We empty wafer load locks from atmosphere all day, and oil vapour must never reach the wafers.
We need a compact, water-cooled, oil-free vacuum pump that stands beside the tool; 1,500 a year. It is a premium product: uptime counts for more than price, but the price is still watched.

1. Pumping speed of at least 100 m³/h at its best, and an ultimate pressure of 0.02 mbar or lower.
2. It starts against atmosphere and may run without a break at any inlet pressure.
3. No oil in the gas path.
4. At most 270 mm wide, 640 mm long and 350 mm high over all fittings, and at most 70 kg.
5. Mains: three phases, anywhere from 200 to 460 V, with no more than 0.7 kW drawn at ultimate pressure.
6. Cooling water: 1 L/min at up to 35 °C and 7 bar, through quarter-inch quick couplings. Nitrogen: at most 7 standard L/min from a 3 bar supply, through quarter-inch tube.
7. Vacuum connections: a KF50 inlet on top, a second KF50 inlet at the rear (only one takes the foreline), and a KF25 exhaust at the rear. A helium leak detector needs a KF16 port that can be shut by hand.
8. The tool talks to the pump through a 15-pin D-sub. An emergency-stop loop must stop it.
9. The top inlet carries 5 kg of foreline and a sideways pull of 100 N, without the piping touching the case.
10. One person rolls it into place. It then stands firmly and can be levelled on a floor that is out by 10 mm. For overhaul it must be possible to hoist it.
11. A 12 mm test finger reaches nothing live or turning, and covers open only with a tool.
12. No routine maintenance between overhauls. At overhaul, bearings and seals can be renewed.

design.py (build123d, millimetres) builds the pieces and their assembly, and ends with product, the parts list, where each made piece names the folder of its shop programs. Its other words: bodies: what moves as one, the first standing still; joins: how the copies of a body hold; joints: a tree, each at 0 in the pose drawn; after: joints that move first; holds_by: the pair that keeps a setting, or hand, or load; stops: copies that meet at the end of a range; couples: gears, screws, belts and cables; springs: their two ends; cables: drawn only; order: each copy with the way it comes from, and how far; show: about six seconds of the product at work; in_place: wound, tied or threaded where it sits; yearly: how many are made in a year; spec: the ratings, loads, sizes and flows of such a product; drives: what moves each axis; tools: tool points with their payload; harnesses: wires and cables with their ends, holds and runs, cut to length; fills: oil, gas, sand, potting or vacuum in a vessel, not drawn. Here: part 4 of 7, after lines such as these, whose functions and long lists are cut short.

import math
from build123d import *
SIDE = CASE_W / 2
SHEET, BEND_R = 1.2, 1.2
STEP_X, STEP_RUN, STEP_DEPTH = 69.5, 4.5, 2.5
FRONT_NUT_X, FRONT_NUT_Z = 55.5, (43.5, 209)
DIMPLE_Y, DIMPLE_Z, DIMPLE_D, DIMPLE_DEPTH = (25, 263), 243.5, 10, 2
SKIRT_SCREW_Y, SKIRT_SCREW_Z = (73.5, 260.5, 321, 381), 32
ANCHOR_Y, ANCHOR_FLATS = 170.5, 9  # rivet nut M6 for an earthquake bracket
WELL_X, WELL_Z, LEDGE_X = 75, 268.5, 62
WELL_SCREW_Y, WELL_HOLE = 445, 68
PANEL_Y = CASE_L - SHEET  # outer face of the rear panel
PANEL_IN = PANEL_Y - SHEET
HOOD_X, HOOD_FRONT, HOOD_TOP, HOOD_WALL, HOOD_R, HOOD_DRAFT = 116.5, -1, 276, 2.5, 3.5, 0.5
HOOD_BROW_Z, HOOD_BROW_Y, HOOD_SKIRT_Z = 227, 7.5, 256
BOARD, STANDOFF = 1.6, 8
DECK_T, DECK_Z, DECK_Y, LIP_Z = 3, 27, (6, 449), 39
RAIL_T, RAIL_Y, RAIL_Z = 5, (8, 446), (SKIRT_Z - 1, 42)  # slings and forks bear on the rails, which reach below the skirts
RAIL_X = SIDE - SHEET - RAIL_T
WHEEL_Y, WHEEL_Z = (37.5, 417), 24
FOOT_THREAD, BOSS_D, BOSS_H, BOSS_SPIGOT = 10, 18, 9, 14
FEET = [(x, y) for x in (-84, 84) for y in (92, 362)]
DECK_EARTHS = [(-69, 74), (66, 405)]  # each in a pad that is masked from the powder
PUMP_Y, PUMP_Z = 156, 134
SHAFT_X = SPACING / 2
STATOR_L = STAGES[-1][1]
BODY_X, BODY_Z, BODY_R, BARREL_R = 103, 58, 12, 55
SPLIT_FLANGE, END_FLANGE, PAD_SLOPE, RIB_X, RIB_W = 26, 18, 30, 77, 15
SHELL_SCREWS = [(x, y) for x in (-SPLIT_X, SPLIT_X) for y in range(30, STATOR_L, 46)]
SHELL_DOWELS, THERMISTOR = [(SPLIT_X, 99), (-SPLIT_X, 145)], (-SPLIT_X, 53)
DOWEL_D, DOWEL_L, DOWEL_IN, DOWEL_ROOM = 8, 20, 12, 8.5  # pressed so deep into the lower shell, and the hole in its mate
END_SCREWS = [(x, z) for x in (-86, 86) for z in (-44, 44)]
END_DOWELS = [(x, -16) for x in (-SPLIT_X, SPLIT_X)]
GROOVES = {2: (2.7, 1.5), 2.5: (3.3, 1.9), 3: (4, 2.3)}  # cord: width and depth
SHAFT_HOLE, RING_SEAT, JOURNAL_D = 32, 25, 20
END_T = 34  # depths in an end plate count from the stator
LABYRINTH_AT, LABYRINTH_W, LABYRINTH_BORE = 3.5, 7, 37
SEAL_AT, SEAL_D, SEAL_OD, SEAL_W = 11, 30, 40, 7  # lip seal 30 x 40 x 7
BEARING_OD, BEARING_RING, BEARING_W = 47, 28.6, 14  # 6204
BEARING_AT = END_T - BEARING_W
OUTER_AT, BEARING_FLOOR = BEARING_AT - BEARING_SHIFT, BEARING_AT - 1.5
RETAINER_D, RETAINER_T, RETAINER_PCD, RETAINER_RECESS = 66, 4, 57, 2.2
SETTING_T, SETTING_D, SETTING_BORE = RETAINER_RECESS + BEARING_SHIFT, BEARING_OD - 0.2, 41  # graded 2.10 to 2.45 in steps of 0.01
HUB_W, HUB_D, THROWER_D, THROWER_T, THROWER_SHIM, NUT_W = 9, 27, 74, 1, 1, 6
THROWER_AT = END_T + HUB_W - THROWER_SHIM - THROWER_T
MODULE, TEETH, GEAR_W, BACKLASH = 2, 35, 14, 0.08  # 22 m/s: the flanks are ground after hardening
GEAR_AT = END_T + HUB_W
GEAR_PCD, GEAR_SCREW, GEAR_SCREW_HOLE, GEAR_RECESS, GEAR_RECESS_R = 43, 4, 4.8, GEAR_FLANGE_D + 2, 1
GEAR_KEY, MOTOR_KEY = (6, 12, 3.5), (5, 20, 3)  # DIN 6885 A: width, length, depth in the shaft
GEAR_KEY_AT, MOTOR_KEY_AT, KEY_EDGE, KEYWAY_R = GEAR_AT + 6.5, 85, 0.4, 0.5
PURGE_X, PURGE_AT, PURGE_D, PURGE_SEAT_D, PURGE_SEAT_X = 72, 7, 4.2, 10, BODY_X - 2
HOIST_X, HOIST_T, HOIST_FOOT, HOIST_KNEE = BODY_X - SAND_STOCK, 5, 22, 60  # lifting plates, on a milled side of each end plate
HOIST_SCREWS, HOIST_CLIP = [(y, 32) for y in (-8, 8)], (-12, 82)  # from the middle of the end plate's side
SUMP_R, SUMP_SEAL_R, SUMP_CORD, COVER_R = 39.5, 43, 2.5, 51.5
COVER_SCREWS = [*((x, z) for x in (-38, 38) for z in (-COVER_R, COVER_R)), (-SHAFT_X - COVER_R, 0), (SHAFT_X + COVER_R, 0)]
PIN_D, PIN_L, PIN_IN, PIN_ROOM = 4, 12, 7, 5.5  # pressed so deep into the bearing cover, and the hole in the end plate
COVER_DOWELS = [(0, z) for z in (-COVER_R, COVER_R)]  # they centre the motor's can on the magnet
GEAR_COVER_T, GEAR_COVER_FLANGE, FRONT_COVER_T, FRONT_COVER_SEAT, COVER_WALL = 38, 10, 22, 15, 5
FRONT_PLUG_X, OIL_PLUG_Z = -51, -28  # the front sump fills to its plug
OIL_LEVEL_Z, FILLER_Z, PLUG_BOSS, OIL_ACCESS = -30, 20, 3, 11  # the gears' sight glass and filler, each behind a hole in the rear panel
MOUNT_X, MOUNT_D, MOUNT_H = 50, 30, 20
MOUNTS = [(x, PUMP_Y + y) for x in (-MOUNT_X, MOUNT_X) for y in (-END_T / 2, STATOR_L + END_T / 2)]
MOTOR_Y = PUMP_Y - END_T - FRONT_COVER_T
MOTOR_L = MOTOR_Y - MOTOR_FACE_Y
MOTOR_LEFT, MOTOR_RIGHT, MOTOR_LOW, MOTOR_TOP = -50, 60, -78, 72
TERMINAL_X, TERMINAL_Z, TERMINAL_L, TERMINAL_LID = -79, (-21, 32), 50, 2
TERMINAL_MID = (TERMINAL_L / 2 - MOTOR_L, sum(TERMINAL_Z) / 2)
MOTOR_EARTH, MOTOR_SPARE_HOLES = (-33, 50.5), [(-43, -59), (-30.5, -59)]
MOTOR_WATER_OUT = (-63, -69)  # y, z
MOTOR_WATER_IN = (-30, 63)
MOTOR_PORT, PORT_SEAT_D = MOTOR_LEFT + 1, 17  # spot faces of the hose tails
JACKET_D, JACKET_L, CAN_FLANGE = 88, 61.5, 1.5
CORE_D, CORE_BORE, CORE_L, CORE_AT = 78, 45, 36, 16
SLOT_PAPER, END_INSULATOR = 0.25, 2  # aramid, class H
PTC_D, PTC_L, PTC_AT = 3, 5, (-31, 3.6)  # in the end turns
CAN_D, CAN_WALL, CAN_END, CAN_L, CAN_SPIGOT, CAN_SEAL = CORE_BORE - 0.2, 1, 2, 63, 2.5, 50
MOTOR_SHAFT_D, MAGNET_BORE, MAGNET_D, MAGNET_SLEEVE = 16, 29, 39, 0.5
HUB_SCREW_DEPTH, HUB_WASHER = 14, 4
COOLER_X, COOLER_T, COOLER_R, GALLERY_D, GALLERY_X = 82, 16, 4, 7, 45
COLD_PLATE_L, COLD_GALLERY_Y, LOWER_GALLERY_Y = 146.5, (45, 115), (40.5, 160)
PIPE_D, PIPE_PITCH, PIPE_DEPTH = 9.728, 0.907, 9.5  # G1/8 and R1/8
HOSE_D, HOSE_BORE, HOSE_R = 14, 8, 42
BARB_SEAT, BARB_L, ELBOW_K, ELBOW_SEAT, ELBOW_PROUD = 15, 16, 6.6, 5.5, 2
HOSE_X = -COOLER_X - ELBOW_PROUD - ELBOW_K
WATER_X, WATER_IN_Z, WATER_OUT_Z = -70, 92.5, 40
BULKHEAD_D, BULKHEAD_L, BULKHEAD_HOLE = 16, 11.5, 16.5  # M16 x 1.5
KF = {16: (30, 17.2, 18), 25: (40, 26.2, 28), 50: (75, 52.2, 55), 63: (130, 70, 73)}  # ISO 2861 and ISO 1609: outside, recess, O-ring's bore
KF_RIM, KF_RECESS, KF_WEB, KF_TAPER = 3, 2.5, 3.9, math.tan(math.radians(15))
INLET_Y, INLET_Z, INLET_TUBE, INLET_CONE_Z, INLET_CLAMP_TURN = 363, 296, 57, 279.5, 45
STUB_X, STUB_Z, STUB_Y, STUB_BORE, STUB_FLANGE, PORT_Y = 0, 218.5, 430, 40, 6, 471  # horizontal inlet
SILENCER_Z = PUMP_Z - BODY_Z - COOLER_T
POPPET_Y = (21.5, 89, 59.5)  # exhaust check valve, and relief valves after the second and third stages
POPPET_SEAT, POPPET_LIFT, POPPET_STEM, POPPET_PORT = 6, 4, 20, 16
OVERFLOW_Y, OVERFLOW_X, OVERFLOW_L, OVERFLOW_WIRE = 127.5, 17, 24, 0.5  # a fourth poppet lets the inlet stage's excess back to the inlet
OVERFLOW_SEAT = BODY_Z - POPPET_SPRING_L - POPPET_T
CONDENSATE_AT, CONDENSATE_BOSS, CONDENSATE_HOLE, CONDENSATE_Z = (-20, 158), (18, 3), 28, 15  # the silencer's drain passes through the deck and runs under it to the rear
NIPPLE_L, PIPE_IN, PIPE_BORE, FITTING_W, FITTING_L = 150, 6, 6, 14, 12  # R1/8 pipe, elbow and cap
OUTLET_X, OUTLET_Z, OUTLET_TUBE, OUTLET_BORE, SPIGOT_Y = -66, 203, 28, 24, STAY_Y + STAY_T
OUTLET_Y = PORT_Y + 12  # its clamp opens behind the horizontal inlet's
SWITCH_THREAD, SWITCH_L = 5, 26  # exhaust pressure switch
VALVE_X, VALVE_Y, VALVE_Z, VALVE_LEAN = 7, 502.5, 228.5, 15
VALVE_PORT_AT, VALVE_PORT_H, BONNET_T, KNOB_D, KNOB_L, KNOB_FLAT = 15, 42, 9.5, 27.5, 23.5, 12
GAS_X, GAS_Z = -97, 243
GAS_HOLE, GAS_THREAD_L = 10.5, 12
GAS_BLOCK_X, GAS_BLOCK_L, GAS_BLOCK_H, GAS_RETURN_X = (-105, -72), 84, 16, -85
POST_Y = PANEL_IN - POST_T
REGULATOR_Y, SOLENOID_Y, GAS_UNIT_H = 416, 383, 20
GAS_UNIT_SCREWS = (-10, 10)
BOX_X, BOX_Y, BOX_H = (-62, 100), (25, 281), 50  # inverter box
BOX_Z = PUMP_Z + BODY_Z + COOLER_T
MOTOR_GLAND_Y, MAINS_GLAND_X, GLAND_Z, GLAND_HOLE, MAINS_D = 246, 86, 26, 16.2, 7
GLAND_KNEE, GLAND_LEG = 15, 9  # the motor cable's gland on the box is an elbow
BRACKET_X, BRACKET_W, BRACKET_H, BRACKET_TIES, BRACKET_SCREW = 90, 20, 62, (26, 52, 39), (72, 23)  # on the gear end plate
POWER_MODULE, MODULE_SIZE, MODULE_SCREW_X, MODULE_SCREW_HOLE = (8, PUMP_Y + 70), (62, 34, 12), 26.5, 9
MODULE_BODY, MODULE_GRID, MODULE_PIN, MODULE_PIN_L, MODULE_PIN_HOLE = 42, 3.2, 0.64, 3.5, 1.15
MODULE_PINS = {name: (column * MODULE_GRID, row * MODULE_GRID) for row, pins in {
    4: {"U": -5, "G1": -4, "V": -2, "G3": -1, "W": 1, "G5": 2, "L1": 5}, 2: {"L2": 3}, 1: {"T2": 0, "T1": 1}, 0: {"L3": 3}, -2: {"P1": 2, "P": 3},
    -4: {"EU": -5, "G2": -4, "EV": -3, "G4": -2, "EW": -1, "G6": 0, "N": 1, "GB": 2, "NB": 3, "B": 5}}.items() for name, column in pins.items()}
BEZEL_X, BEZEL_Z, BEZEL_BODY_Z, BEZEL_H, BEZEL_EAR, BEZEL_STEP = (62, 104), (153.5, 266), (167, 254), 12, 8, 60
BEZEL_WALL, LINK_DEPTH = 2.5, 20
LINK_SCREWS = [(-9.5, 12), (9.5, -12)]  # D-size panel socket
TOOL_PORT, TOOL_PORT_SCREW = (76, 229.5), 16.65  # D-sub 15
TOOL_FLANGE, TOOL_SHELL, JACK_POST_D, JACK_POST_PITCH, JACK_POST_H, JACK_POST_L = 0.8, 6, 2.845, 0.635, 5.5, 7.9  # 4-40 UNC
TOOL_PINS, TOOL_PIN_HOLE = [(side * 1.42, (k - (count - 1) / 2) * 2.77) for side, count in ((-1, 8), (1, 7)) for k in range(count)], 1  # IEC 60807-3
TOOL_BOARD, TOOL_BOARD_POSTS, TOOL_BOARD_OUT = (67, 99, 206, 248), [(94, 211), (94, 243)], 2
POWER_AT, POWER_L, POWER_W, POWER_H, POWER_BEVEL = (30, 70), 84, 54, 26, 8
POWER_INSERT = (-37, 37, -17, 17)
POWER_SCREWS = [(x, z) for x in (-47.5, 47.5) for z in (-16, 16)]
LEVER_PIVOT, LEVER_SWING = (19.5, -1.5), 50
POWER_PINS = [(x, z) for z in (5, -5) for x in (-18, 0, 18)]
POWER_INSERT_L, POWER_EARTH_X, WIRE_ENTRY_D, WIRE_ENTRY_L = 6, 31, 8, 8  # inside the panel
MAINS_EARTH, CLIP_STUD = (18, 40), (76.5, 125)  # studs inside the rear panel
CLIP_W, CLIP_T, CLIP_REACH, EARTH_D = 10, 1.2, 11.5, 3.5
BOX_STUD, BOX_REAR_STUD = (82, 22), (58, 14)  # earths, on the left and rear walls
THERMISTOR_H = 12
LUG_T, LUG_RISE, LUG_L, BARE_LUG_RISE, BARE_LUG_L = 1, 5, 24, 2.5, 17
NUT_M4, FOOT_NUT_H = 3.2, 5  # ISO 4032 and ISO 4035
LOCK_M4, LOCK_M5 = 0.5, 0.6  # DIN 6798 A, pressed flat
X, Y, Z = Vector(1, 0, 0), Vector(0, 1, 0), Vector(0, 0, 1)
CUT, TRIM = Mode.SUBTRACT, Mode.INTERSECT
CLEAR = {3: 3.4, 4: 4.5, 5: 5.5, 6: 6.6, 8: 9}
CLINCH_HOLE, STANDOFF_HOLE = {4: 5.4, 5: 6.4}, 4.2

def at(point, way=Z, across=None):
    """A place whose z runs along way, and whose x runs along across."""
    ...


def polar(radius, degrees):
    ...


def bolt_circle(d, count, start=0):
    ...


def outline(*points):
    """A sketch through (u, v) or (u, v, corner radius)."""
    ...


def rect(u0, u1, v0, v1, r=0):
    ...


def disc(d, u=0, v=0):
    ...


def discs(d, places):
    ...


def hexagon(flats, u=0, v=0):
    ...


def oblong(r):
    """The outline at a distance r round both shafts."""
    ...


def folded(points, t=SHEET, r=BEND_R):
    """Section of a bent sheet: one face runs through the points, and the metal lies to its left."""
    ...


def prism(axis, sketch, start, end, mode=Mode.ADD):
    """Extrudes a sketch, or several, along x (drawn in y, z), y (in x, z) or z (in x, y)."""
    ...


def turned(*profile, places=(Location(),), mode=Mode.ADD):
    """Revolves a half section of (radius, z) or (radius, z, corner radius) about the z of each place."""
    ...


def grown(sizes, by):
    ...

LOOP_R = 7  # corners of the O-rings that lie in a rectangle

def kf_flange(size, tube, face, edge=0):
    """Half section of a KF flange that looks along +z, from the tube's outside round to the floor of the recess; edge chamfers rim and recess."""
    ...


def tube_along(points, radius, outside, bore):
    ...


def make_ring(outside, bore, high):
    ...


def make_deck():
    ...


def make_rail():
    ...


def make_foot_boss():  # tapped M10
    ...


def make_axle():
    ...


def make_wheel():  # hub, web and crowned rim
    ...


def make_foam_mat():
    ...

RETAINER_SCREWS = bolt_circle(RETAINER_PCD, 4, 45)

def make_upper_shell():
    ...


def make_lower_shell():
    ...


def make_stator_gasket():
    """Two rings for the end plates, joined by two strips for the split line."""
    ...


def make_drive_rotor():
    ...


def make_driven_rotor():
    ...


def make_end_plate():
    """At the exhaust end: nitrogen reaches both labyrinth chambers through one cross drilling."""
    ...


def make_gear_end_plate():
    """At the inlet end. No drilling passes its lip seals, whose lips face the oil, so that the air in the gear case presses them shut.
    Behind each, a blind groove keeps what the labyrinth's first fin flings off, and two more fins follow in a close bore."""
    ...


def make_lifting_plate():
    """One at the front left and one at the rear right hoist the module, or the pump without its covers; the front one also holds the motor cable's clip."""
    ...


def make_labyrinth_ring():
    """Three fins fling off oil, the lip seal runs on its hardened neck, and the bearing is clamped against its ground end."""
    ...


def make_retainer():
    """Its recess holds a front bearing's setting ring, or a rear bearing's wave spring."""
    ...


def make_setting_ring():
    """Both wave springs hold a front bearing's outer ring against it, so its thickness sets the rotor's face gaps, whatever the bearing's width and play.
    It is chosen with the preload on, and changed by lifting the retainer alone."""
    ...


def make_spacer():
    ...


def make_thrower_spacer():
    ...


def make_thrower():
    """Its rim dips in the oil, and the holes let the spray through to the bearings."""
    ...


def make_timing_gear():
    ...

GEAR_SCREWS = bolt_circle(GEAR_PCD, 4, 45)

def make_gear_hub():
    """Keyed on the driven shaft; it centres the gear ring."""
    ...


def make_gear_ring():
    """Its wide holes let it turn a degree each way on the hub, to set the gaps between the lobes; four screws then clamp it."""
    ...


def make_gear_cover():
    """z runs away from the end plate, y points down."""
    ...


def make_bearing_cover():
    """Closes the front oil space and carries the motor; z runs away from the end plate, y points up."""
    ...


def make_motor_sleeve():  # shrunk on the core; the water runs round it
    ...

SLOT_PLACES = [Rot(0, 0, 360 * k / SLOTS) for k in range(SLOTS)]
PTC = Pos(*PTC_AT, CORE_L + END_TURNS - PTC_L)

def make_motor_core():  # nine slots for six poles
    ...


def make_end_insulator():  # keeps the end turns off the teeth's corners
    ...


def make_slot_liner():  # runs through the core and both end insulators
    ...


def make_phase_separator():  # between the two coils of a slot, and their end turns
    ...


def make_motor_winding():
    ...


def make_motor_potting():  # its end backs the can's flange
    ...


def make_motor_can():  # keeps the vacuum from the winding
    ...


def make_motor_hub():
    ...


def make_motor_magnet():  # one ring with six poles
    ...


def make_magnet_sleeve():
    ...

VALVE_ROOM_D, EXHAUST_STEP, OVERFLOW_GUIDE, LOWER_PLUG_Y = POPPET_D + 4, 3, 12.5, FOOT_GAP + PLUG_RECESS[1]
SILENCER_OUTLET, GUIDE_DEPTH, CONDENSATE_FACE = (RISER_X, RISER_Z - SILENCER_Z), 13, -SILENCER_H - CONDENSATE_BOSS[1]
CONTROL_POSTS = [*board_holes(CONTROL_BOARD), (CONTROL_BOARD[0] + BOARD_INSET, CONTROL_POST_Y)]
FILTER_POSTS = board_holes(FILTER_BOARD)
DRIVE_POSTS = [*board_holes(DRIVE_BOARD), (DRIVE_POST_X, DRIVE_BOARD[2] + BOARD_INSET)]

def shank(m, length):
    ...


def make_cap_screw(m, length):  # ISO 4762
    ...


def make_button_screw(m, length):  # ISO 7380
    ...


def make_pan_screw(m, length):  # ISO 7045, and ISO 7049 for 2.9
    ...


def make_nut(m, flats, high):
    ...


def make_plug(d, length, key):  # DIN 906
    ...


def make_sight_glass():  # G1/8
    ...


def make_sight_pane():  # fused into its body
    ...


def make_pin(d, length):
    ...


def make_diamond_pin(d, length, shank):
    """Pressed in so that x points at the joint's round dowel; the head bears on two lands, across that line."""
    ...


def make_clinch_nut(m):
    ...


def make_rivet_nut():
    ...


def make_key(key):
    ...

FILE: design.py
def make_shaft_nut():  # KM 4
    with BuildPart() as nut:
        turned((10, 0), (13, 0), (16, 1.5), (16, NUT_W), (10, NUT_W))
        prism("z", [Rot(0, 0, 90 * k) * rect(14, 17, -2, 2) for k in range(4)], 0, NUT_W, CUT)
    return nut.part


def make_snap_stud():
    with BuildPart() as stud:
        turned(*shank(4, 7), (5.2, 0), (5.2, 1.8, 1), (2.6, 2.2), (2.2, 3.2), (3.3, 5, 1), (2.2, 6), (1.5, 6), (1.5, 3), (0, 3))
    return stud.part


def make_foot():
    with BuildPart() as foot:
        turned((0, 0), (16, 0), (16, 4, 1), (14, 4.5), (13.5, 6), (9, 8), (5, 8), (5, 43), (4, 44), (0, 44))
        prism("z", hexagon(17), 7, 14)
    return foot.part


def make_mount():
    r = MOUNT_D / 2
    with BuildPart() as mount:
        turned((4, 0), (r, 0), (r, 2), (r - 0.7, 3), (r - 0.7, MOUNT_H - 3), (r, MOUNT_H - 2), (r, MOUNT_H), (4, MOUNT_H), (4, MOUNT_H + 20), (0, MOUNT_H + 20), (0, 8), (4, 8))
    return mount.part


# ================================================================ bought: bearings and seals
def make_cord(sketch, cord):
    """An O-ring laid along the edge of a sketch."""
    line = sketch.outer_wire()
    with BuildPart() as ring:
        with BuildSketch(Plane(origin=line @ 0, z_dir=line % 0)):
            Circle(cord / 2)
        sweep(path=line)
    return ring.part


def make_loop_seal(sizes):
    return make_cord(rect(*sizes, LOOP_R), 2)


def make_o_ring(bore, cord=2):
    with BuildPart() as ring:
        Torus((bore + cord) / 2, cord / 2)
    return ring.part


def make_lip_seal():
    r, out, w = SEAL_D / 2, SEAL_OD / 2, SEAL_W
    with BuildPart() as seal:
        turned((out - 0.5, 0), (out, 0.7), (out, w - 0.7), (out - 0.5, w), (out - 1.5, w), (out - 1.5, 2), (r + 2.2, 2), (r + 2.8, 4.5), (r + 2.2, w - 0.4), (r + 1.6, w - 0.4), (r - 0.2, 5), (r + 1.4, 2), (r + 1.5, 0))
    return seal.part


def make_wave_spring(bore, high, waves):
    thick, points = 0.8, 12 * waves
    wave = (high - thick) / 2
    rims = [Edge.make_spline([(*polar(d / 2, 360 * k / points), wave + wave * math.cos(math.radians(30 * k))) for k in range(points)], periodic=True) for d in (bore, 46.6)]
    with BuildPart() as spring:
        extrude(Face.make_surface_from_curves(*rims), amount=thick, dir=Z)
    return spring.part


# ================================================================ bought: vacuum fittings, about the middle of the joint
def make_centring_ring(size):
    _, recess, seat = KF[size]
    lip, web = (recess - 0.2) / 2, KF_WEB / 2
    with BuildPart() as ring:
        turned((lip - 1, -web - 2), (lip, -web - 2), (lip, -web), (seat / 2, -web), (seat / 2, web), (lip, web), (lip, web + 2), (lip - 1, web + 2))
    return ring.part


def make_centring_seal(size):
    return make_o_ring(KF[size][2], 5.3 if size == 63 else 5)


def make_blank(size):
    outside = KF[size][0]
    back = kf_flange(size, outside - 14, 0)
    with BuildPart() as blank:
        turned((0, back[0][1]), *back, (0, -KF_RECESS))
    return blank.part


CLAMP_HINGE = 130  # degrees from the bolt
STRAP_W, STRAP_T = 6, 0.6
CLAMP_BOLT = {16: (22, 9, 4), 25: (28, 10, 4), 50: (51, 19, 5)}  # its distance from the axis, half the span over the lugs, thread


def clamp_segment(size, start, end):
    """A sector of the pressed V-section and of the strap round it; the V is cut back at the two hinges."""
    rim, at_rim = KF[size][0] / 2, KF_RIM + KF_WEB / 2
    mouth, root = at_rim + 3.5 * KF_TAPER, at_rim - 2 * KF_TAPER
    half = [(rim + 2, root), (rim - 3.5, mouth), (rim - 3.5, mouth + 1), (rim + 4 - STRAP_T, root + 0.7, 1.5), (rim + 4 - STRAP_T, STRAP_W / 2), (rim + 4, STRAP_W / 2)]
    section = Rot(0, 0, start) * (Plane.XZ * outline(*half, *((p[0], -p[1], *p[2:]) for p in reversed(half))))
    revolve(section, Axis.Z, end - start)
    prism("z", [Rot(0, 0, s * CLAMP_HINGE) * rect(1, rim + 2.4, -rim / 9, rim / 9) for s in (-1, 1)], -8, 8, CUT)


def make_clamp_jaw(size):
    """Its lug lies on +x; the second jaw is the same, turned over."""
    rim, (reach, span, m) = KF[size][0] / 2, CLAMP_BOLT[size]
    lug = m + 1.5
    with BuildPart() as jaw:
        clamp_segment(size, 0, CLAMP_HINGE)
        prism("y", outline((rim + 1.9, -4.6), (reach + lug, -lug - 0.5, lug - 1.5), (reach + lug, lug + 0.5, lug - 1.5), (rim + 1.9, 4.6)), 3, span)
        prism("z", rect(0, reach, 0, 3), -8, 8, CUT)
        prism("y", disc(m + 0.2, reach, 0), 0, span, CUT)
    return jaw.part


def make_clamp_back(size):
    with BuildPart() as back:
        clamp_segment(size, CLAMP_HINGE, 360 - CLAMP_HINGE)
    return back.part


def make_clamp_bolt(size):
    reach, span, m = CLAMP_BOLT[size]
    with BuildPart() as bolt:
        turned((0, -span - 2.5), (m - 0.5, -span - 2.5, 1.5), (m - 0.5, -span), (m / 2, -span), (m / 2, span + 10), (0, span + 10), places=[at((reach, 0, 0), Y)])
    return bolt.part


def make_clamp_wing(size, turn):
    reach, span, m = CLAMP_BOLT[size]
    wing = 2.6 * m
    with BuildPart() as knob:
        turned((m / 2, 0), (m, 0), (m, 20), (0, 20), (0, 11), (m / 2, 11))
        prism("y", outline((-m, 12), (m, 12), (wing, 16, 2), (wing, 24, 1.5), (0, 22), (-wing, 24, 1.5), (-wing, 16, 2)), -2, 2)
        add(at((reach, span, 0), Y) * Rot(0, 0, turn) * knob.part, mode=Mode.REPLACE)
    return knob.part


# ================================================================ bought: water, condensate and nitrogen
def make_hose_tail():
    with BuildPart() as tail:
        turned((0, -7), (PIPE_D / 2, -7), (PIPE_D / 2, 5), (5.3, 5), (5.3, BARB_SEAT), (HOSE_BORE / 2, BARB_SEAT), (HOSE_BORE / 2, BARB_SEAT + BARB_L - 2), (3.5, BARB_SEAT + BARB_L), (0, BARB_SEAT + BARB_L))
        prism("z", hexagon(14), 0, 5)
        prism("z", disc(6), -7, BARB_SEAT + BARB_L, CUT)
    return tail.part


def make_hose_elbow():
    """The tail points along +x."""
    with BuildPart() as elbow:
        prism("z", disc(PIPE_D), -8, 0)
        prism("z", rect(-ELBOW_SEAT, ELBOW_SEAT, -ELBOW_SEAT, ELBOW_SEAT, 1.5), 0, ELBOW_K + ELBOW_SEAT)
        prism("x", disc(HOSE_BORE, 0, ELBOW_K), 0, ELBOW_SEAT + BARB_L)
        prism("x", disc(5.8, 0, ELBOW_K), 0, ELBOW_SEAT + BARB_L, CUT)
        prism("z", disc(6), -8, ELBOW_K + 3.2, CUT)
    return elbow.part


DRAIN_RISE = SILENCER_Z + CONDENSATE_FACE + PIPE_IN - CONDENSATE_Z


def make_drain_elbow():
    """Origin where its axes meet: the male end points up, the female one along +y."""
    half = FITTING_W / 2
    with BuildPart() as elbow:
        prism("y", rect(-half, half, -half, half, 2), -half, FITTING_L)
        prism("z", disc(PIPE_D), half, DRAIN_RISE)
        prism("y", disc(PIPE_D), FITTING_L - PIPE_IN - 2, FITTING_L, CUT)
        prism("y", disc(PIPE_BORE - 0.2), 0, FITTING_L, CUT)
        prism("z", disc(PIPE_BORE), -PIPE_BORE / 2, DRAIN_RISE, CUT)
    return elbow.part


def make_drain_cap():
    with BuildPart() as cap:
        prism("z", hexagon(FITTING_W), 0, FITTING_L)
        prism("z", disc(PIPE_D), 0, PIPE_IN + 2, CUT)
    return cap.part


def make_hose(points):
    with BuildPart() as hose:
        tube_along(points, HOSE_R, HOSE_D, HOSE_BORE)
    return hose.part


def make_ear_clamp():
    """A closed band; its ear, on +x, is pinched shut with pincers."""
    r, wide, band = HOSE_D / 2 - 0.1, 7, 0.6
    with BuildPart() as clamp:
        prism("z", [disc(2 * (r + band)), rect(0, r + 2, -1.2, 1.2), rect(r + 1.2, r + 3.4, -3.5, 3.5, 1)], 0, wide)
        prism("z", [disc(2 * r), rect(r + 1.2 + band, r + 3.4 - band, band - 3.5, 3.5 - band, 0.4)], 0, wide, CUT)
    return clamp.part


def bulkhead_shank():
    """Half section of what passes the rear panel, the purge bracket and the deck's upstand: G1/8 inside, M16 x 1.5 outside."""
    end = -SHEET - BULKHEAD_L
    return [(3, end + 9), (PIPE_D / 2, end + 9), (PIPE_D / 2, end), (BULKHEAD_D / 2, end), (BULKHEAD_D / 2, 0)]


def make_water_plug():
    with BuildPart() as plug:
        turned(*bulkhead_shank(), (8.5, 0), (8.5, 22), (7, 23), (7, 26), (8.3, 27), (8.3, 29), (6.2, 31), (6.2, 48, 1), (3, 48))
        prism("z", hexagon(20) - disc(BULKHEAD_D), 0, 10)
        prism("z", disc(2.4), 42, 50.5)  # the valve's pin
        prism("z", rect(-4, 4, -0.4, 0.4), 42, 45)
    return plug.part


def make_water_socket():
    """Constant-flow valve with the coupling's socket on its end."""
    with BuildPart() as socket:
        turned(*bulkhead_shank(), (9, 0), (9, 58), (9.3, 58), (9.3, 64), (8.6, 64.5), (8.6, 78, 8), (11.2, 88, 8), (11.2, 91.5), (13.7, 91.5, 0.8), (13.7, 99), (13, 99.5), (13, 106.5), (13.7, 107),
               (13.7, 112.5, 0.8), (11, 112.5), (11, 114), (8.6, 114), (8.6, 102), (6.3, 100), (6.3, 88), (3, 88))
        prism("z", hexagon(22) - disc(BULKHEAD_D), 0, 54)
        prism("z", discs(1, bolt_circle(27.7, 48)), 91.5, 112.5, CUT)  # knurl on the sleeve's two bands
    return socket.part


def make_gas_inlet():
    """Quarter-inch tube stub, compression nut and quick-connect stem."""
    with BuildPart() as inlet:
        turned((2, -GAS_THREAD_L), (PIPE_D / 2, -GAS_THREAD_L), (PIPE_D / 2, 0), (3.175, 0), (3.175, 54), (5.5, 54), (5.5, 82), (4.5, 83), (4.5, 95), (3, 96), (3, 109.5, 0.5), (1.2, 109.5), (1.2, 113), (0.6, 113), (0.6, 108), (2, 108))
        for flats, start, end in ((14, 0, 7), (14.3, 53, 63.5), (15.9, 66.5, 76)):
            prism("z", Rot(0, 0, 30) * hexagon(flats) - disc(5), start, end)
    return inlet.part


def make_gas_unit(round_top):
    """Regulator or solenoid valve for a manifold, with the passage between its two ports."""
    port = (GAS_RETURN_X - GAS_X) / 2
    with BuildPart() as unit:
        prism("z", rect(-13, 13, -13.5, 13.5, 2), 0, 6)
        prism("z", disc(13.5) if round_top else rect(-8, 8, -6.5, 6.5, 2), 6, GAS_UNIT_H)
        prism("z", [*discs(3, [(-port, 0), (port, 0)])], 0, 3, CUT)
        prism("z", rect(-port - 1.5, port + 1.5, -1.5, 1.5, 1.5), 2, 5, CUT)
        prism("z", discs(CLEAR[3], [(0, y) for y in GAS_UNIT_SCREWS]), 0, 6, CUT)
    return unit.part


GAS_FITTING_H, CHECK_VALVE_L = 18, 30


def make_gas_fitting(length):
    """Push-in fitting M5, with an orifice or a check valve inside."""
    with BuildPart() as fitting:
        turned((1.25, -4), (2.5, -4), (2.5, 0), (4.4, 0), (4.4, length), (1.25, length))
        prism("z", hexagon(9) - disc(5), 0, 5)
    return fitting.part


# ================================================================ bought: electrics
def make_power_module():
    long, wide, high = MODULE_SIZE
    with BuildPart() as module:
        prism("z", rect(-long / 2, long / 2, -wide / 2, wide / 2, 3), 0, 3)
        prism("z", rect(-MODULE_BODY / 2, MODULE_BODY / 2, -wide / 2, wide / 2, 1), 3, high)
        prism("z", discs(MODULE_PIN, MODULE_PINS.values()), high, high + MODULE_PIN_L)
        prism("z", discs(CLEAR[4], [(s * MODULE_SCREW_X, 0) for s in (-1, 1)]), 0, 3, CUT)
    return module.part


def make_thermistor():
    with BuildPart() as probe:
        turned(*shank(4, 6), (2.5, 0), (2.5, THERMISTOR_H, 1), (0, THERMISTOR_H))
        prism("z", hexagon(8), 0, 5)
    return probe.part


def make_motor_thermistor():
    with BuildPart() as bead:
        prism("z", disc(PTC_D), 0, PTC_L)
    return bead.part


def make_pressure_switch():
    with BuildPart() as switch:
        turned(*shank(SWITCH_THREAD, 5), (6, 0), (6, 5), (8, 5), (8, SWITCH_L, 1.5), (0, SWITCH_L))
        prism("z", hexagon(14), 0, 5)
        prism("z", disc(2), -5, 3, CUT)
    return switch.part


def make_lug(rise, length):
    """Ring terminal M5; its barrel lies along +x."""
    with BuildPart() as lug:
        prism("z", [disc(9.5), rect(0, 7.5, -2.5, 2.5)], 0, LUG_T)
        prism("x", rect(-2.4, 2.4, 0, rise), 6.5, 7.5)
        prism("x", disc(4.9, 0, rise), 6.5, length)
        prism("z", disc(5.3), 0, LUG_T, CUT)
    return lug.part


def make_lug_sleeve():
    with BuildPart() as sleeve:
        turned((2.45, 8.5), (4.1, 8.5), (4.1, 16), (4.9, 17.5), (4.9, LUG_L), (2.45, LUG_L), places=[at((0, 0, LUG_RISE), X)])
    return sleeve.part


def make_gland(bore):  # M16 x 1.5, closed on its cable
    with BuildPart() as gland:
        turned((5, -8), (8, -8), (8, 7), (9.5, 7), (9.5, 20, 4), (bore / 2, 20), (bore / 2, 10), (5, 10))
        prism("z", hexagon(19) - disc(12), 0, 4)
    return gland.part


GLAND_OUTLET = at((GLAND_LEG, 0, GLAND_KNEE), X)


def make_elbow_gland(bore):  # M16 x 1.5; the cable leaves along +x
    with BuildPart() as gland:
        turned((0, -8), (8, -8), (8, 0), (10, 0), (10, GLAND_KNEE + 10, 3), (0, GLAND_KNEE + 10))
        turned((0, -GLAND_LEG), (7, -GLAND_LEG), (7, 7), (9.5, 7), (9.5, 20, 4), (0, 20), places=[GLAND_OUTLET])
        prism("z", disc(12), -8, GLAND_KNEE + 6, CUT)
        turned((0, -GLAND_LEG), (5, -GLAND_LEG), (5, 10), (bore / 2, 10), (bore / 2, 20), (0, 20), places=[GLAND_OUTLET], mode=CUT)
    return gland.part


def make_p_clip(d):
    """Origin on its screw; the cable runs along y."""
    middle = (CLIP_REACH, d / 2 + CLIP_T)
    with BuildPart() as clip:
        prism("y", disc(d + 2 * CLIP_T, *middle), -CLIP_W / 2, CLIP_W / 2)
        prism("z", outline((CLIP_REACH, -CLIP_W / 2), (CLIP_REACH, CLIP_W / 2), (-CLIP_W / 2, CLIP_W / 2, 4), (-CLIP_W / 2, -CLIP_W / 2, 4)), 0, 2 * CLIP_T)
        prism("y", disc(d, *middle), -CLIP_W / 2, CLIP_W / 2, CUT)
        prism("z", disc(CLEAR[4]), 0, 2 * CLIP_T, CUT)
    return clip.part


def power_section():
    x, z, c = POWER_L / 2, POWER_W / 2, POWER_BEVEL
    half = [(x - c, -z, 3), (x, c - z, 3), (x, z - c, 3), (x - c, z, 3)]
    return outline(*half, *((-u, -v, r) for u, v, r in half))


def make_power_inlet():
    """Bulkhead housing with its pin insert; origin on the panel, y outward."""
    x, z = POWER_L / 2, POWER_W / 2
    with BuildPart() as inlet:
        prism("y", rect(-x - 10, x + 10, 5 - z, z - 5, 4), 0, 4)
        prism("y", power_section(), 0, POWER_H)
        prism("y", rect(*POWER_INSERT, 2), -POWER_INSERT_L, POWER_H + 5.5)
        prism("y", discs(WIRE_ENTRY_D, POWER_PINS), -POWER_INSERT_L, WIRE_ENTRY_L - POWER_INSERT_L, CUT)  # the terminals lie out of a finger's reach
        prism("y", discs(2.5, POWER_PINS), POWER_H, POWER_H + 13)
        prism("y", discs(5, [(u, -5.5) for u in (-32, 32)]), POWER_H, POWER_H + 16)  # guide pins
        prism("x", disc(5, *LEVER_PIVOT), -x - 2, x + 2)
        for s in (-1, 1):
            turned((0, 0), (3.5, 0), (3.5, 1.5, 1), (0, 1.5), places=[at((s * (x + 2), *LEVER_PIVOT), X * s)])
        prism("y", discs(CLEAR[4], POWER_SCREWS), 0, 4, CUT)
    return inlet.part


def make_power_seal():
    with BuildPart() as seal:
        prism("y", power_section() - rect(*grown(POWER_INSERT, -0.3), 2), POWER_H, POWER_H + 2.5)
    return seal.part


def make_power_lever():
    x = POWER_L / 2 + 0.2
    with BuildPart() as lever:
        cheek = outline((-4, 4.5, 3.9), (4.5, 4.5, 3.9), (8, -13, 3), (20, -18), (15.5, -28), (-9, -20, 1), (-8, -16.5, 1), (-3, -17, 2)) - disc(5.2)
        for s in (-1, 1):
            prism("x", cheek, s * x, s * (x + 1))
            prism("x", outline((0.5, -6, 0.9), (2.7, -5.5, 0.9), (4, -12, 6), (1.5, -18, 0.9), (-0.5, -17, 0.9), (1.7, -12, 4)), s * (x + 1), s * (x + 1.6))  # bead
        prism("x", folded([(15.5, -28), (20, -18)], 1), -x, x)
        prism("x", folded([(19.5, -39), (15, -34), (15.5, -28), (16, -26.9)], 1, 2), -22, 22)
    return lever.part


def make_link_socket():
    with BuildPart() as socket:
        prism("z", rect(-13, 13, -15.5, 15.5, 3) - disc(20), 0, 2)
        turned((0, -LINK_DEPTH), (11.8, -LINK_DEPTH), (11.8, 2), (10.8, 2), (10.8, 6, 1), (8, 6), (8, -10), (0, -10))
        prism("z", discs(3.2, [(x, -y) for x, y in LINK_SCREWS]), 0, 2, CUT)
    return socket.part


def make_link_plug():
    """Closes the emergency-stop loop; a strap keeps it on the pump. y points down."""
    ribs = [p for k in range(5) for r, z in [(8 - 0.5 * k, 22 + 2.6 * k)] for p in ((r - 1, z), (r - 1, z + 1), (r, z + 1), (r - 0.3, z + 2.6))]
    with BuildPart() as plug:
        turned((0, -15), (8, -15), (8, 0), (9.5, 0), (9.5, 17, 1), (8.3, 17.5), (8.3, 22), *ribs, (5, 37), (0, 37))
        prism("z", discs(1.6, bolt_circle(19.6, 10)), 9, 18, CUT)
        prism("x", folded([(1, 35), (-4, 38), (-13.5, 29), (-13, 24), (0, 19), (12, 10), (22, -5.5)], 1.2, 1.2), -5, -1)
    return plug.part


def make_tool_port():
    seat = TOOL_BOARD_OUT - BEZEL_H
    with BuildPart() as port:
        prism("z", rect(-6.3, 6.3, -19.6, 19.6, 1), 0, TOOL_FLANGE)
        prism("z", outline((-4, -12.3, 2), (4, -11, 2), (4, 11, 2), (-4, 12.3, 2)), 0, TOOL_FLANGE + TOOL_SHELL)
        prism("z", discs(1.1, TOOL_PINS), TOOL_FLANGE, TOOL_FLANGE + TOOL_SHELL, CUT)
        prism("z", rect(-5.4, 5.4, -13.3, 13.3, 2), seat, 0)
        prism("z", discs(0.6, TOOL_PINS), seat - BOARD - 1.2, seat)
        prism("z", discs(3.1, [(0, s * TOOL_PORT_SCREW) for s in (-1, 1)]), 0, 1, CUT)
    return port.part


# ================================================================ places
BOTH = (1, -1)  # right, then left
PUMP = Pos(0, PUMP_Y, PUMP_Z)
PUMP_TOP, REAR_Y = PUMP_Z + BODY_Z, PUMP_Y + STATOR_L
FRONT, REAR = (PUMP_Y, -1), (REAR_Y, 1)  # each end's stator face, and the way outward


def on_end(end, depth, x=0, z=0, way=1):
    """A place at an end of the pump, so deep from the stator's face; its z points outward, or inward for way = -1."""
    face, out = end
    return at((x, face + out * depth, PUMP_Z + z), Y * (out * way))


def on_shafts(end, depth, way=1):
    """Drive shaft, then driven shaft."""
    return [on_end(end, depth, s * SHAFT_X, 0, way) for s in BOTH]


def at_journals(depth, way=1):
    return on_shafts(FRONT, depth, way) + on_shafts(REAR, depth, way)


def on_motor(depth, x=0, z=0):
    return at((SHAFT_X + x, MOTOR_Y - depth, PUMP_Z + z), -Y)


def on_panel(x, z, out=0):
    return at((x, PANEL_Y + out, z), Y)


def in_panel(x, z, depth=0):
    return at((x, PANEL_IN - depth, z), -Y)


def on_sides(x, points, way=1):
    return [at((s * x, y, z), X * (s * way)) for s in BOTH for y, z in points]


def ear_clamp_at(end, onward):
    """On a hose's barb, with the ear to the left or to the rear."""
    way, ear = (Vector(onward) - Vector(end)).normalized(), Y - X
    return at(Vector(end) + way * 3, way, ear - way * ear.dot(way))


def both_jaws(*joints):
    return [joint * Rot(turn, 0, 0) for joint in joints for turn in (0, 180)]


def shut(joint):
    """Where a blank lies on a KF joint."""
    return joint * at((0, 0, KF_WEB / 2), -Z)


MOTOR = Pos(SHAFT_X, MOTOR_Y, PUMP_Z)
TERMINAL = MOTOR * at((TERMINAL_X, *TERMINAL_MID), -X)
COLD_Z, LOWER_Z = PUMP_TOP + COOLER_T / 2, SILENCER_Z + COOLER_T / 2
SEAL_IN = GROOVES[2][1] / 2
INLET_JOINT = Pos(0, INLET_Y, INLET_Z + KF_WEB / 2) * Rot(0, 0, INLET_CLAMP_TURN)
STUB_JOINT = at((STUB_X, PORT_Y + KF_WEB / 2, STUB_Z), Y, -Z) * Rot(0, 0, -36)
OUTLET_JOINT = at((OUTLET_X, OUTLET_Y + KF_WEB / 2, OUTLET_Z), Y, -Z) * Rot(0, 0, 30)
VALVE = Pos(VALVE_X, VALVE_Y, VALVE_Z) * Rot(0, -VALVE_LEAN, 0)
VALVE_AXIS = VALVE * at((0, 0, 0), Y)
VALVE_JOINT = VALVE * Pos(0, VALVE_PORT_AT, VALVE_PORT_H + KF_WEB / 2) * Rot(0, 0, 180)
POWER = Pos(POWER_AT[0], PANEL_Y, POWER_AT[1])
LEVER = POWER * Pos(0, *LEVER_PIVOT)
KEYPAD = Pos(0, HOOD_FRONT + HOOD_WALL, HOOD_BROW_Z) * Rot(-HOOD_DRAFT, 0, 0) * Pos(0, 0, -HOOD_BROW_Z)  # leans with the top cover's wall
WHEEL_PLACES = [(y, WHEEL_Z) for y in WHEEL_Y]
LOW_POSTS, HIGH_POSTS = CONTROL_POSTS + FILTER_POSTS, DRIVE_POSTS
MOTOR_GLANDS = [TERMINAL * Pos(0, 0, TERMINAL_LID), at((BOX_X[0], MOTOR_GLAND_Y, BOX_Z + GLAND_Z), -X, -Y)]
MAINS_GLAND = at((MAINS_GLAND_X, BOX_Y[1], BOX_Z + GLAND_Z), Y)
MAINS_CLIP, BRACKET = in_panel(*CLIP_STUD), Pos(0, REAR_Y + BRACKET_SCREW[1], PUMP_TOP)
EARTH_CLIP = MAINS_CLIP * Pos(0, 0, 2 * CLIP_T) * Rot(0, 0, 180)
HOISTS = [PUMP * Pos(-HOIST_X - HOIST_T, -END_T / 2), PUMP * Pos(HOIST_X, STATOR_L + END_T / 2)]
DIAMOND_PINS = [*(on_end(end, -DOWEL_IN, *END_DOWELS[0]) for end in (FRONT, REAR)), PUMP * at((*SHELL_DOWELS[1], -DOWEL_IN), Z, Vector(SHELL_DOWELS[0]) - Vector(SHELL_DOWELS[1]))]
MOTOR_CLIP = HOISTS[0] * at((HOIST_T, *HOIST_CLIP), X, Z)
CONDENSATE = Pos(0, PUMP_Y, CONDENSATE_Z) * Pos(*CONDENSATE_AT)
POPPET_SEATS = [*(at((0, PUMP_Y + y, SILENCER_Z + POPPET_SEAT), -Z) for y in POPPET_Y), PUMP * Pos(0, OVERFLOW_Y, OVERFLOW_SEAT)]
SIGHT_GLASS, FILLER = (on_end(REAR, END_T + GEAR_COVER_T + PLUG_BOSS, 0, z) for z in (OIL_LEVEL_Z, FILLER_Z))

BARE_LUG = on_motor(MOTOR_L, *MOTOR_EARTH) * Rot(0, 0, 180)
EARTH_LUGS = [on_motor(MOTOR_L + LUG_T, *MOTOR_EARTH) * Rot(0, 0, -90), Pos(*DECK_EARTHS[0], DECK_Z + LOCK_M5) * Rot(0, 0, -90)]
REAR_LUG = Pos(*DECK_EARTHS[1], DECK_Z + LOCK_M5) * Rot(0, 0, 90)
BOX_EARTHS = [at((BOX_X[0], BOX_STUD[0], BOX_Z + BOX_STUD[1]), -X), at((BOX_REAR_STUD[0], BOX_Y[1], BOX_Z + BOX_REAR_STUD[1]), Y)]
FRONT_SCREWS = [at((s * FRONT_NUT_X, STEP_DEPTH - SHEET, z), -Y) for s in BOTH for z in FRONT_NUT_Z]
SKIRT_SCREWS, TOP_SCREW = on_sides(SIDE, [(y, SKIRT_SCREW_Z) for y in SKIRT_SCREW_Y]), Pos(0, WELL_SCREW_Y, WELL_Z)
DIMPLE_SCREWS, ON_WASHER = on_sides(SIDE - DIMPLE_DEPTH, [(y, DIMPLE_Z) for y in DIMPLE_Y]), Pos(0, 0, LOCK_M5)  # toothed washers cut the paint and earth the covers

STUD_STACK = LUG_T + LOCK_M4 + NUT_M4  # each earth lead has its own washer and nut

# water: upper coupling, cold plate, motor, cooling plate, lower coupling
BULKHEAD_Y = PANEL_IN - BULKHEAD_L
MOTOR_PORT_X = SHAFT_X + MOTOR_PORT
MOTOR_IN, MOTOR_OUT = ((MOTOR_Y + y, PUMP_Z + z) for y, z in (MOTOR_WATER_IN, MOTOR_WATER_OUT))
FEED_START, FEED_HIP, FEED_KNEE = (Vector(x, BULKHEAD_Y - ELBOW_K, z) for x, z in ((WATER_X, WATER_IN_Z), (HOSE_X, PUMP_Z), (HOSE_X, COLD_Z)))
FEED_WAY = (FEED_HIP - FEED_START).normalized()
HOSES = {
    "Feed hose": [FEED_START + FEED_WAY * (ELBOW_SEAT + 2), FEED_HIP, FEED_KNEE, (HOSE_X, PUMP_Y + COLD_GALLERY_Y[1] + ELBOW_SEAT, COLD_Z)],
    "Upper motor hose": [(HOSE_X, PUMP_Y + COLD_GALLERY_Y[0] - ELBOW_SEAT, COLD_Z), (HOSE_X, 116, COLD_Z), (HOSE_X, *MOTOR_IN), (MOTOR_PORT_X - BARB_SEAT, *MOTOR_IN)],
    "Lower motor hose": [(MOTOR_PORT_X - BARB_SEAT, *MOTOR_OUT), (HOSE_X, *MOTOR_OUT), (HOSE_X, 150, LOWER_Z), (HOSE_X, PUMP_Y + LOWER_GALLERY_Y[0] - ELBOW_SEAT, LOWER_Z)],
    "Return hose": [(HOSE_X, PUMP_Y + LOWER_GALLERY_Y[1] + ELBOW_SEAT, LOWER_Z), (HOSE_X, 354, LOWER_Z), (WATER_X, 393, WATER_OUT_Z), (WATER_X, BULKHEAD_Y - BARB_SEAT, WATER_OUT_Z)],
}
HOSE_CLIPS = [ear_clamp_at(*ends) for p in HOSES.values() for ends in ((p[0], p[1]), (p[-1], p[-2]))]
HOSE_TAILS = [at((MOTOR_PORT_X, *MOTOR_IN), -X, Z), at((MOTOR_PORT_X, *MOTOR_OUT), -X, Z), in_panel(WATER_X, WATER_OUT_Z, BULKHEAD_L)]
HOSE_ELBOWS = [*(at((-COOLER_X - ELBOW_PROUD, PUMP_Y + y, z), -X, Y * way) for ys, z in ((COLD_GALLERY_Y, COLD_Z), (LOWER_GALLERY_Y, LOWER_Z)) for y, way in zip(ys, (-1, 1))),
               at((WATER_X, BULKHEAD_Y, WATER_IN_Z), -Y, FEED_WAY)]
WATER_PLUGS = [at((SHAFT_X, MOTOR_IN[0], PUMP_Z + MOTOR_TOP)), *(at((GALLERY_X, PUMP_Y + y, z), -Y) for y, z in ((0, COLD_Z), (LOWER_PLUG_Y, LOWER_Z)))]
PURGE_Y = PUMP_Y - PURGE_AT
GAS_BLOCK_FRONT, GAS_BLOCK_LOW = POST_Y - GAS_BLOCK_L, GAS_Z - GAS_BLOCK_H / 2
GAS_PLUGS = [*on_sides(PURGE_SEAT_X, [(PURGE_Y, PUMP_Z)]), at((GAS_RETURN_X, GAS_BLOCK_FRONT, GAS_Z), -Y)]

if __name__ == "__main__":
    def copies(piece, places):
        return [place * piece for place in places]

    cover_screw, clinch_m4, clinch_m5 = make_button_screw(5, 8), make_clinch_nut(4), make_clinch_nut(5)
    board_screw, tapping_screw, pipe_plug = make_pan_screw(3, 6), make_pan_screw(2.9, 8), make_plug(PIPE_D, 8, 5)
    standoff, dowel, nut_m4, nut_m16 = make_ring(STANDOFF_HOLE, 3, STANDOFF), make_pin(DOWEL_D, DOWEL_L), make_nut(4, 7, NUT_M4), make_nut(16, 19, 4)
    lock_m4, lock_m5 = make_ring(8, 4.3, LOCK_M4), make_ring(10, 5.3, LOCK_M5)
    assembly = Compound(children=[
        make_deck(),  # Deck-1
        *copies(make_rail(), [Pos(RAIL_X, 0), Pos(-RAIL_X - RAIL_T, 0)]),  # Rail
        *copies(make_rivet_nut(), on_sides(RAIL_X + RAIL_T, [(ANCHOR_Y, SKIRT_SCREW_Z)])),  # Anchor nut
        *copies(make_foot_boss(), [Pos(x, y, DECK_Z) for x, y in FEET]),  # Foot boss
        *copies(make_foot(), [Pos(x, y) for x, y in FEET]),  # Foot
        *copies(make_nut(FOOT_THREAD, 16, FOOT_NUT_H), [Pos(x, y, DECK_Z - DECK_T - FOOT_NUT_H) for x, y in FEET]),  # Foot nut
        *copies(make_axle(), on_sides(RAIL_X, WHEEL_PLACES, -1)),  # Axle
        *copies(make_wheel(), on_sides(RAIL_X - 0.5, WHEEL_PLACES, -1)),  # Wheel
        *copies(make_button_screw(6, 16), on_sides(RAIL_X + RAIL_T, WHEEL_PLACES)),  # Axle screw
        Pos(0, 0, DECK_Z) * make_foam_mat(),  # Foam mat-1
        *copies(make_mount(), [Pos(x, y, DECK_Z) for x, y in MOUNTS]),  # Mount
        *copies(make_button_screw(8, 10), [at((x, y, DECK_Z - DECK_T), -Z) for x, y in MOUNTS]),  # Mount screw

        PUMP * make_lower_shell(),  # Lower shell-1
        PUMP * make_upper_shell(),  # Upper shell-1
        PUMP * make_stator_gasket(),  # Stator gasket-1
        PUMP * Pos(*SHELL_DOWELS[0], -DOWEL_IN) * dowel,  # Shell dowel-1
        *copies(make_cap_screw(8, 40), [PUMP * Pos(x, y, SPLIT_FLANGE) for x, y in SHELL_SCREWS]),  # Shell screw
        PUMP * Pos(*THERMISTOR, SPLIT_FLANGE) * make_thermistor(),  # Stator thermistor-1
        on_end(FRONT, 0, SHAFT_X, way=-1) * make_drive_rotor(),  # Drive rotor-1
        on_end(FRONT, 0, -SHAFT_X, way=-1) * make_driven_rotor(),  # Driven rotor-1
        PUMP * Rot(0, 0, 180) * make_end_plate(),  # End plate-1
        PUMP * Pos(0, STATOR_L) * make_gear_end_plate(),  # Gear end plate-1
        *copies(make_lifting_plate(), HOISTS),  # Lifting plate
        *copies(make_button_screw(6, 16), [place * at((x, *p), way) for place, x, way in zip(HOISTS, (0, HOIST_T), (-X, X)) for p in HOIST_SCREWS]),  # Lifting screw
        *copies(dowel, [on_end(end, -DOWEL_IN, *END_DOWELS[1]) for end in (FRONT, REAR)]),  # End dowel
        *copies(make_diamond_pin(DOWEL_D, DOWEL_L, DOWEL_IN), DIAMOND_PINS),  # Diamond pin
        *copies(make_cap_screw(8, 50), [on_end(end, END_T, x, z) for end in (FRONT, REAR) for x, z in END_SCREWS]),  # End screw
        *copies(make_labyrinth_ring(), at_journals(LABYRINTH_AT)),  # Labyrinth ring
        *copies(make_lip_seal(), at_journals(SEAL_AT)),  # Lip seal
        *copies(make_wave_spring(40.6, OUTER_AT - BEARING_FLOOR, 5), on_shafts(FRONT, BEARING_FLOOR)),  # Backing spring
        *copies(make_ring(BEARING_RING, JOURNAL_D, BEARING_W), at_journals(BEARING_AT)),  # Bearing inner
        *copies(make_ring(BEARING_OD, BEARING_RING + 0.6, BEARING_W), at_journals(OUTER_AT)),  # Bearing outer
        *copies(make_setting_ring(), on_shafts(FRONT, OUTER_AT + BEARING_W)),  # Setting ring
        *copies(make_wave_spring(39.2, SETTING_T, 3), on_shafts(REAR, OUTER_AT + BEARING_W)),  # Wave spring
        *copies(make_retainer(), at_journals(END_T + RETAINER_T, -1)),  # Retainer
        *copies(make_button_screw(4, 10), [place * Pos(*p) for place in at_journals(END_T + RETAINER_T) for p in RETAINER_SCREWS]),  # Retainer screw
        *copies(make_spacer(), [on_end(end, END_T, SHAFT_X) for end in (FRONT, REAR)]),  # Spacer
        *copies(make_thrower_spacer(), [on_end(end, END_T, -SHAFT_X) for end in (FRONT, REAR)]),  # Thrower spacer
        *copies(make_thrower(), [on_end(end, THROWER_AT, -SHAFT_X) for end in (FRONT, REAR)]),  # Oil thrower
        *copies(make_ring(28, JOURNAL_D + 0.1, THROWER_SHIM), [on_end(end, THROWER_AT + THROWER_T, -SHAFT_X) for end in (FRONT, REAR)]),  # Thrower shim
        *copies(make_key(GEAR_KEY), [place * Pos(JOURNAL_D / 2 - GEAR_KEY[2], 0) for place in on_shafts(REAR, GEAR_KEY_AT)]),  # Gear key
        on_end(REAR, GEAR_AT, SHAFT_X) * make_timing_gear(),  # Timing gear-1
        on_end(REAR, GEAR_AT, -SHAFT_X) * make_gear_hub(),  # Gear hub-1
        on_end(REAR, GEAR_AT, -SHAFT_X) * make_gear_ring(),  # Gear ring-1
        *copies(make_cap_screw(GEAR_SCREW, 12), [on_end(REAR, GEAR_AT + GEAR_W, -SHAFT_X) * Pos(*p) for p in GEAR_SCREWS]),  # Gear screw
        *copies(make_shaft_nut(), on_shafts(FRONT, GEAR_AT) + on_shafts(REAR, GEAR_AT + GEAR_W)),  # Shaft nut
        on_end(REAR, END_T) * make_gear_cover(),  # Gear cover-1
        on_end(FRONT, END_T) * make_bearing_cover(),  # Bearing cover-1
        on_end(FRONT, END_T + PIN_IN, *COVER_DOWELS[0], -1) * make_pin(PIN_D, PIN_L),  # Cover dowel-1
        on_end(FRONT, END_T + PIN_IN, *COVER_DOWELS[1], -1) * Rot(0, 0, 90) * make_diamond_pin(PIN_D, PIN_L, PIN_IN),  # Cover diamond pin-1
        *copies(make_cord(oblong(SUMP_SEAL_R), SUMP_CORD), [on_end(end, END_T + GROOVES[SUMP_CORD][1] / 2) for end in (FRONT, REAR)]),  # Sump seal
        *copies(make_cap_screw(6, 20), [on_end(REAR, END_T + GEAR_COVER_FLANGE, x, z) for x, z in COVER_SCREWS]),  # Gear cover screw
        *copies(make_cap_screw(6, 25), [on_end(FRONT, END_T + FRONT_COVER_SEAT, x, z) for x, z in COVER_SCREWS]),  # Bearing cover screw
        *copies(pipe_plug, [on_end(FRONT, END_T + FRONT_COVER_T + 1, FRONT_PLUG_X, OIL_PLUG_Z), FILLER]),  # Oil plug
        SIGHT_GLASS * make_sight_glass(),  # Sight glass-1
        SIGHT_GLASS * make_sight_pane(),  # Sight glass pane-1

        on_end(FRONT, MOTOR_KEY_AT, SHAFT_X + MOTOR_SHAFT_D / 2 - MOTOR_KEY[2]) * make_key(MOTOR_KEY),  # Motor key-1
        on_motor(CORE_AT) * make_motor_hub(),  # Motor hub-1
        on_motor(CORE_AT) * make_motor_magnet(),  # Motor magnet-1
        on_motor(CORE_AT) * make_magnet_sleeve(),  # Magnet sleeve-1
        on_motor(CORE_AT + CORE_L) * make_ring(24, 6.4, HUB_WASHER),  # Hub washer-1
        on_motor(CORE_AT + CORE_L + HUB_WASHER) * make_button_screw(6, 16),  # Hub screw-1
        on_motor(-SEAL_IN) * make_o_ring(CAN_SEAL),  # Can seal-1
        on_motor(0) * make_motor_can(),  # Motor can-1
        on_motor(CORE_AT) * make_motor_core(),  # Motor core-1
        *copies(make_end_insulator(), [on_motor(CORE_AT + z) for z in (-END_INSULATOR, CORE_L)]),  # End insulator
        *copies(make_slot_liner(), [on_motor(CORE_AT) * place for place in SLOT_PLACES]),  # Slot liner
        *copies(make_phase_separator(), [on_motor(CORE_AT) * place for place in SLOT_PLACES]),  # Phase separator
        on_motor(CORE_AT) * PTC * make_motor_thermistor(),  # Motor thermistor-1
        on_motor(CORE_AT) * make_motor_winding(),  # Motor winding-1
        on_motor(CORE_AT) * make_motor_potting(),  # Motor potting-1
        on_motor(CAN_FLANGE) * make_motor_sleeve(),  # Motor sleeve-1
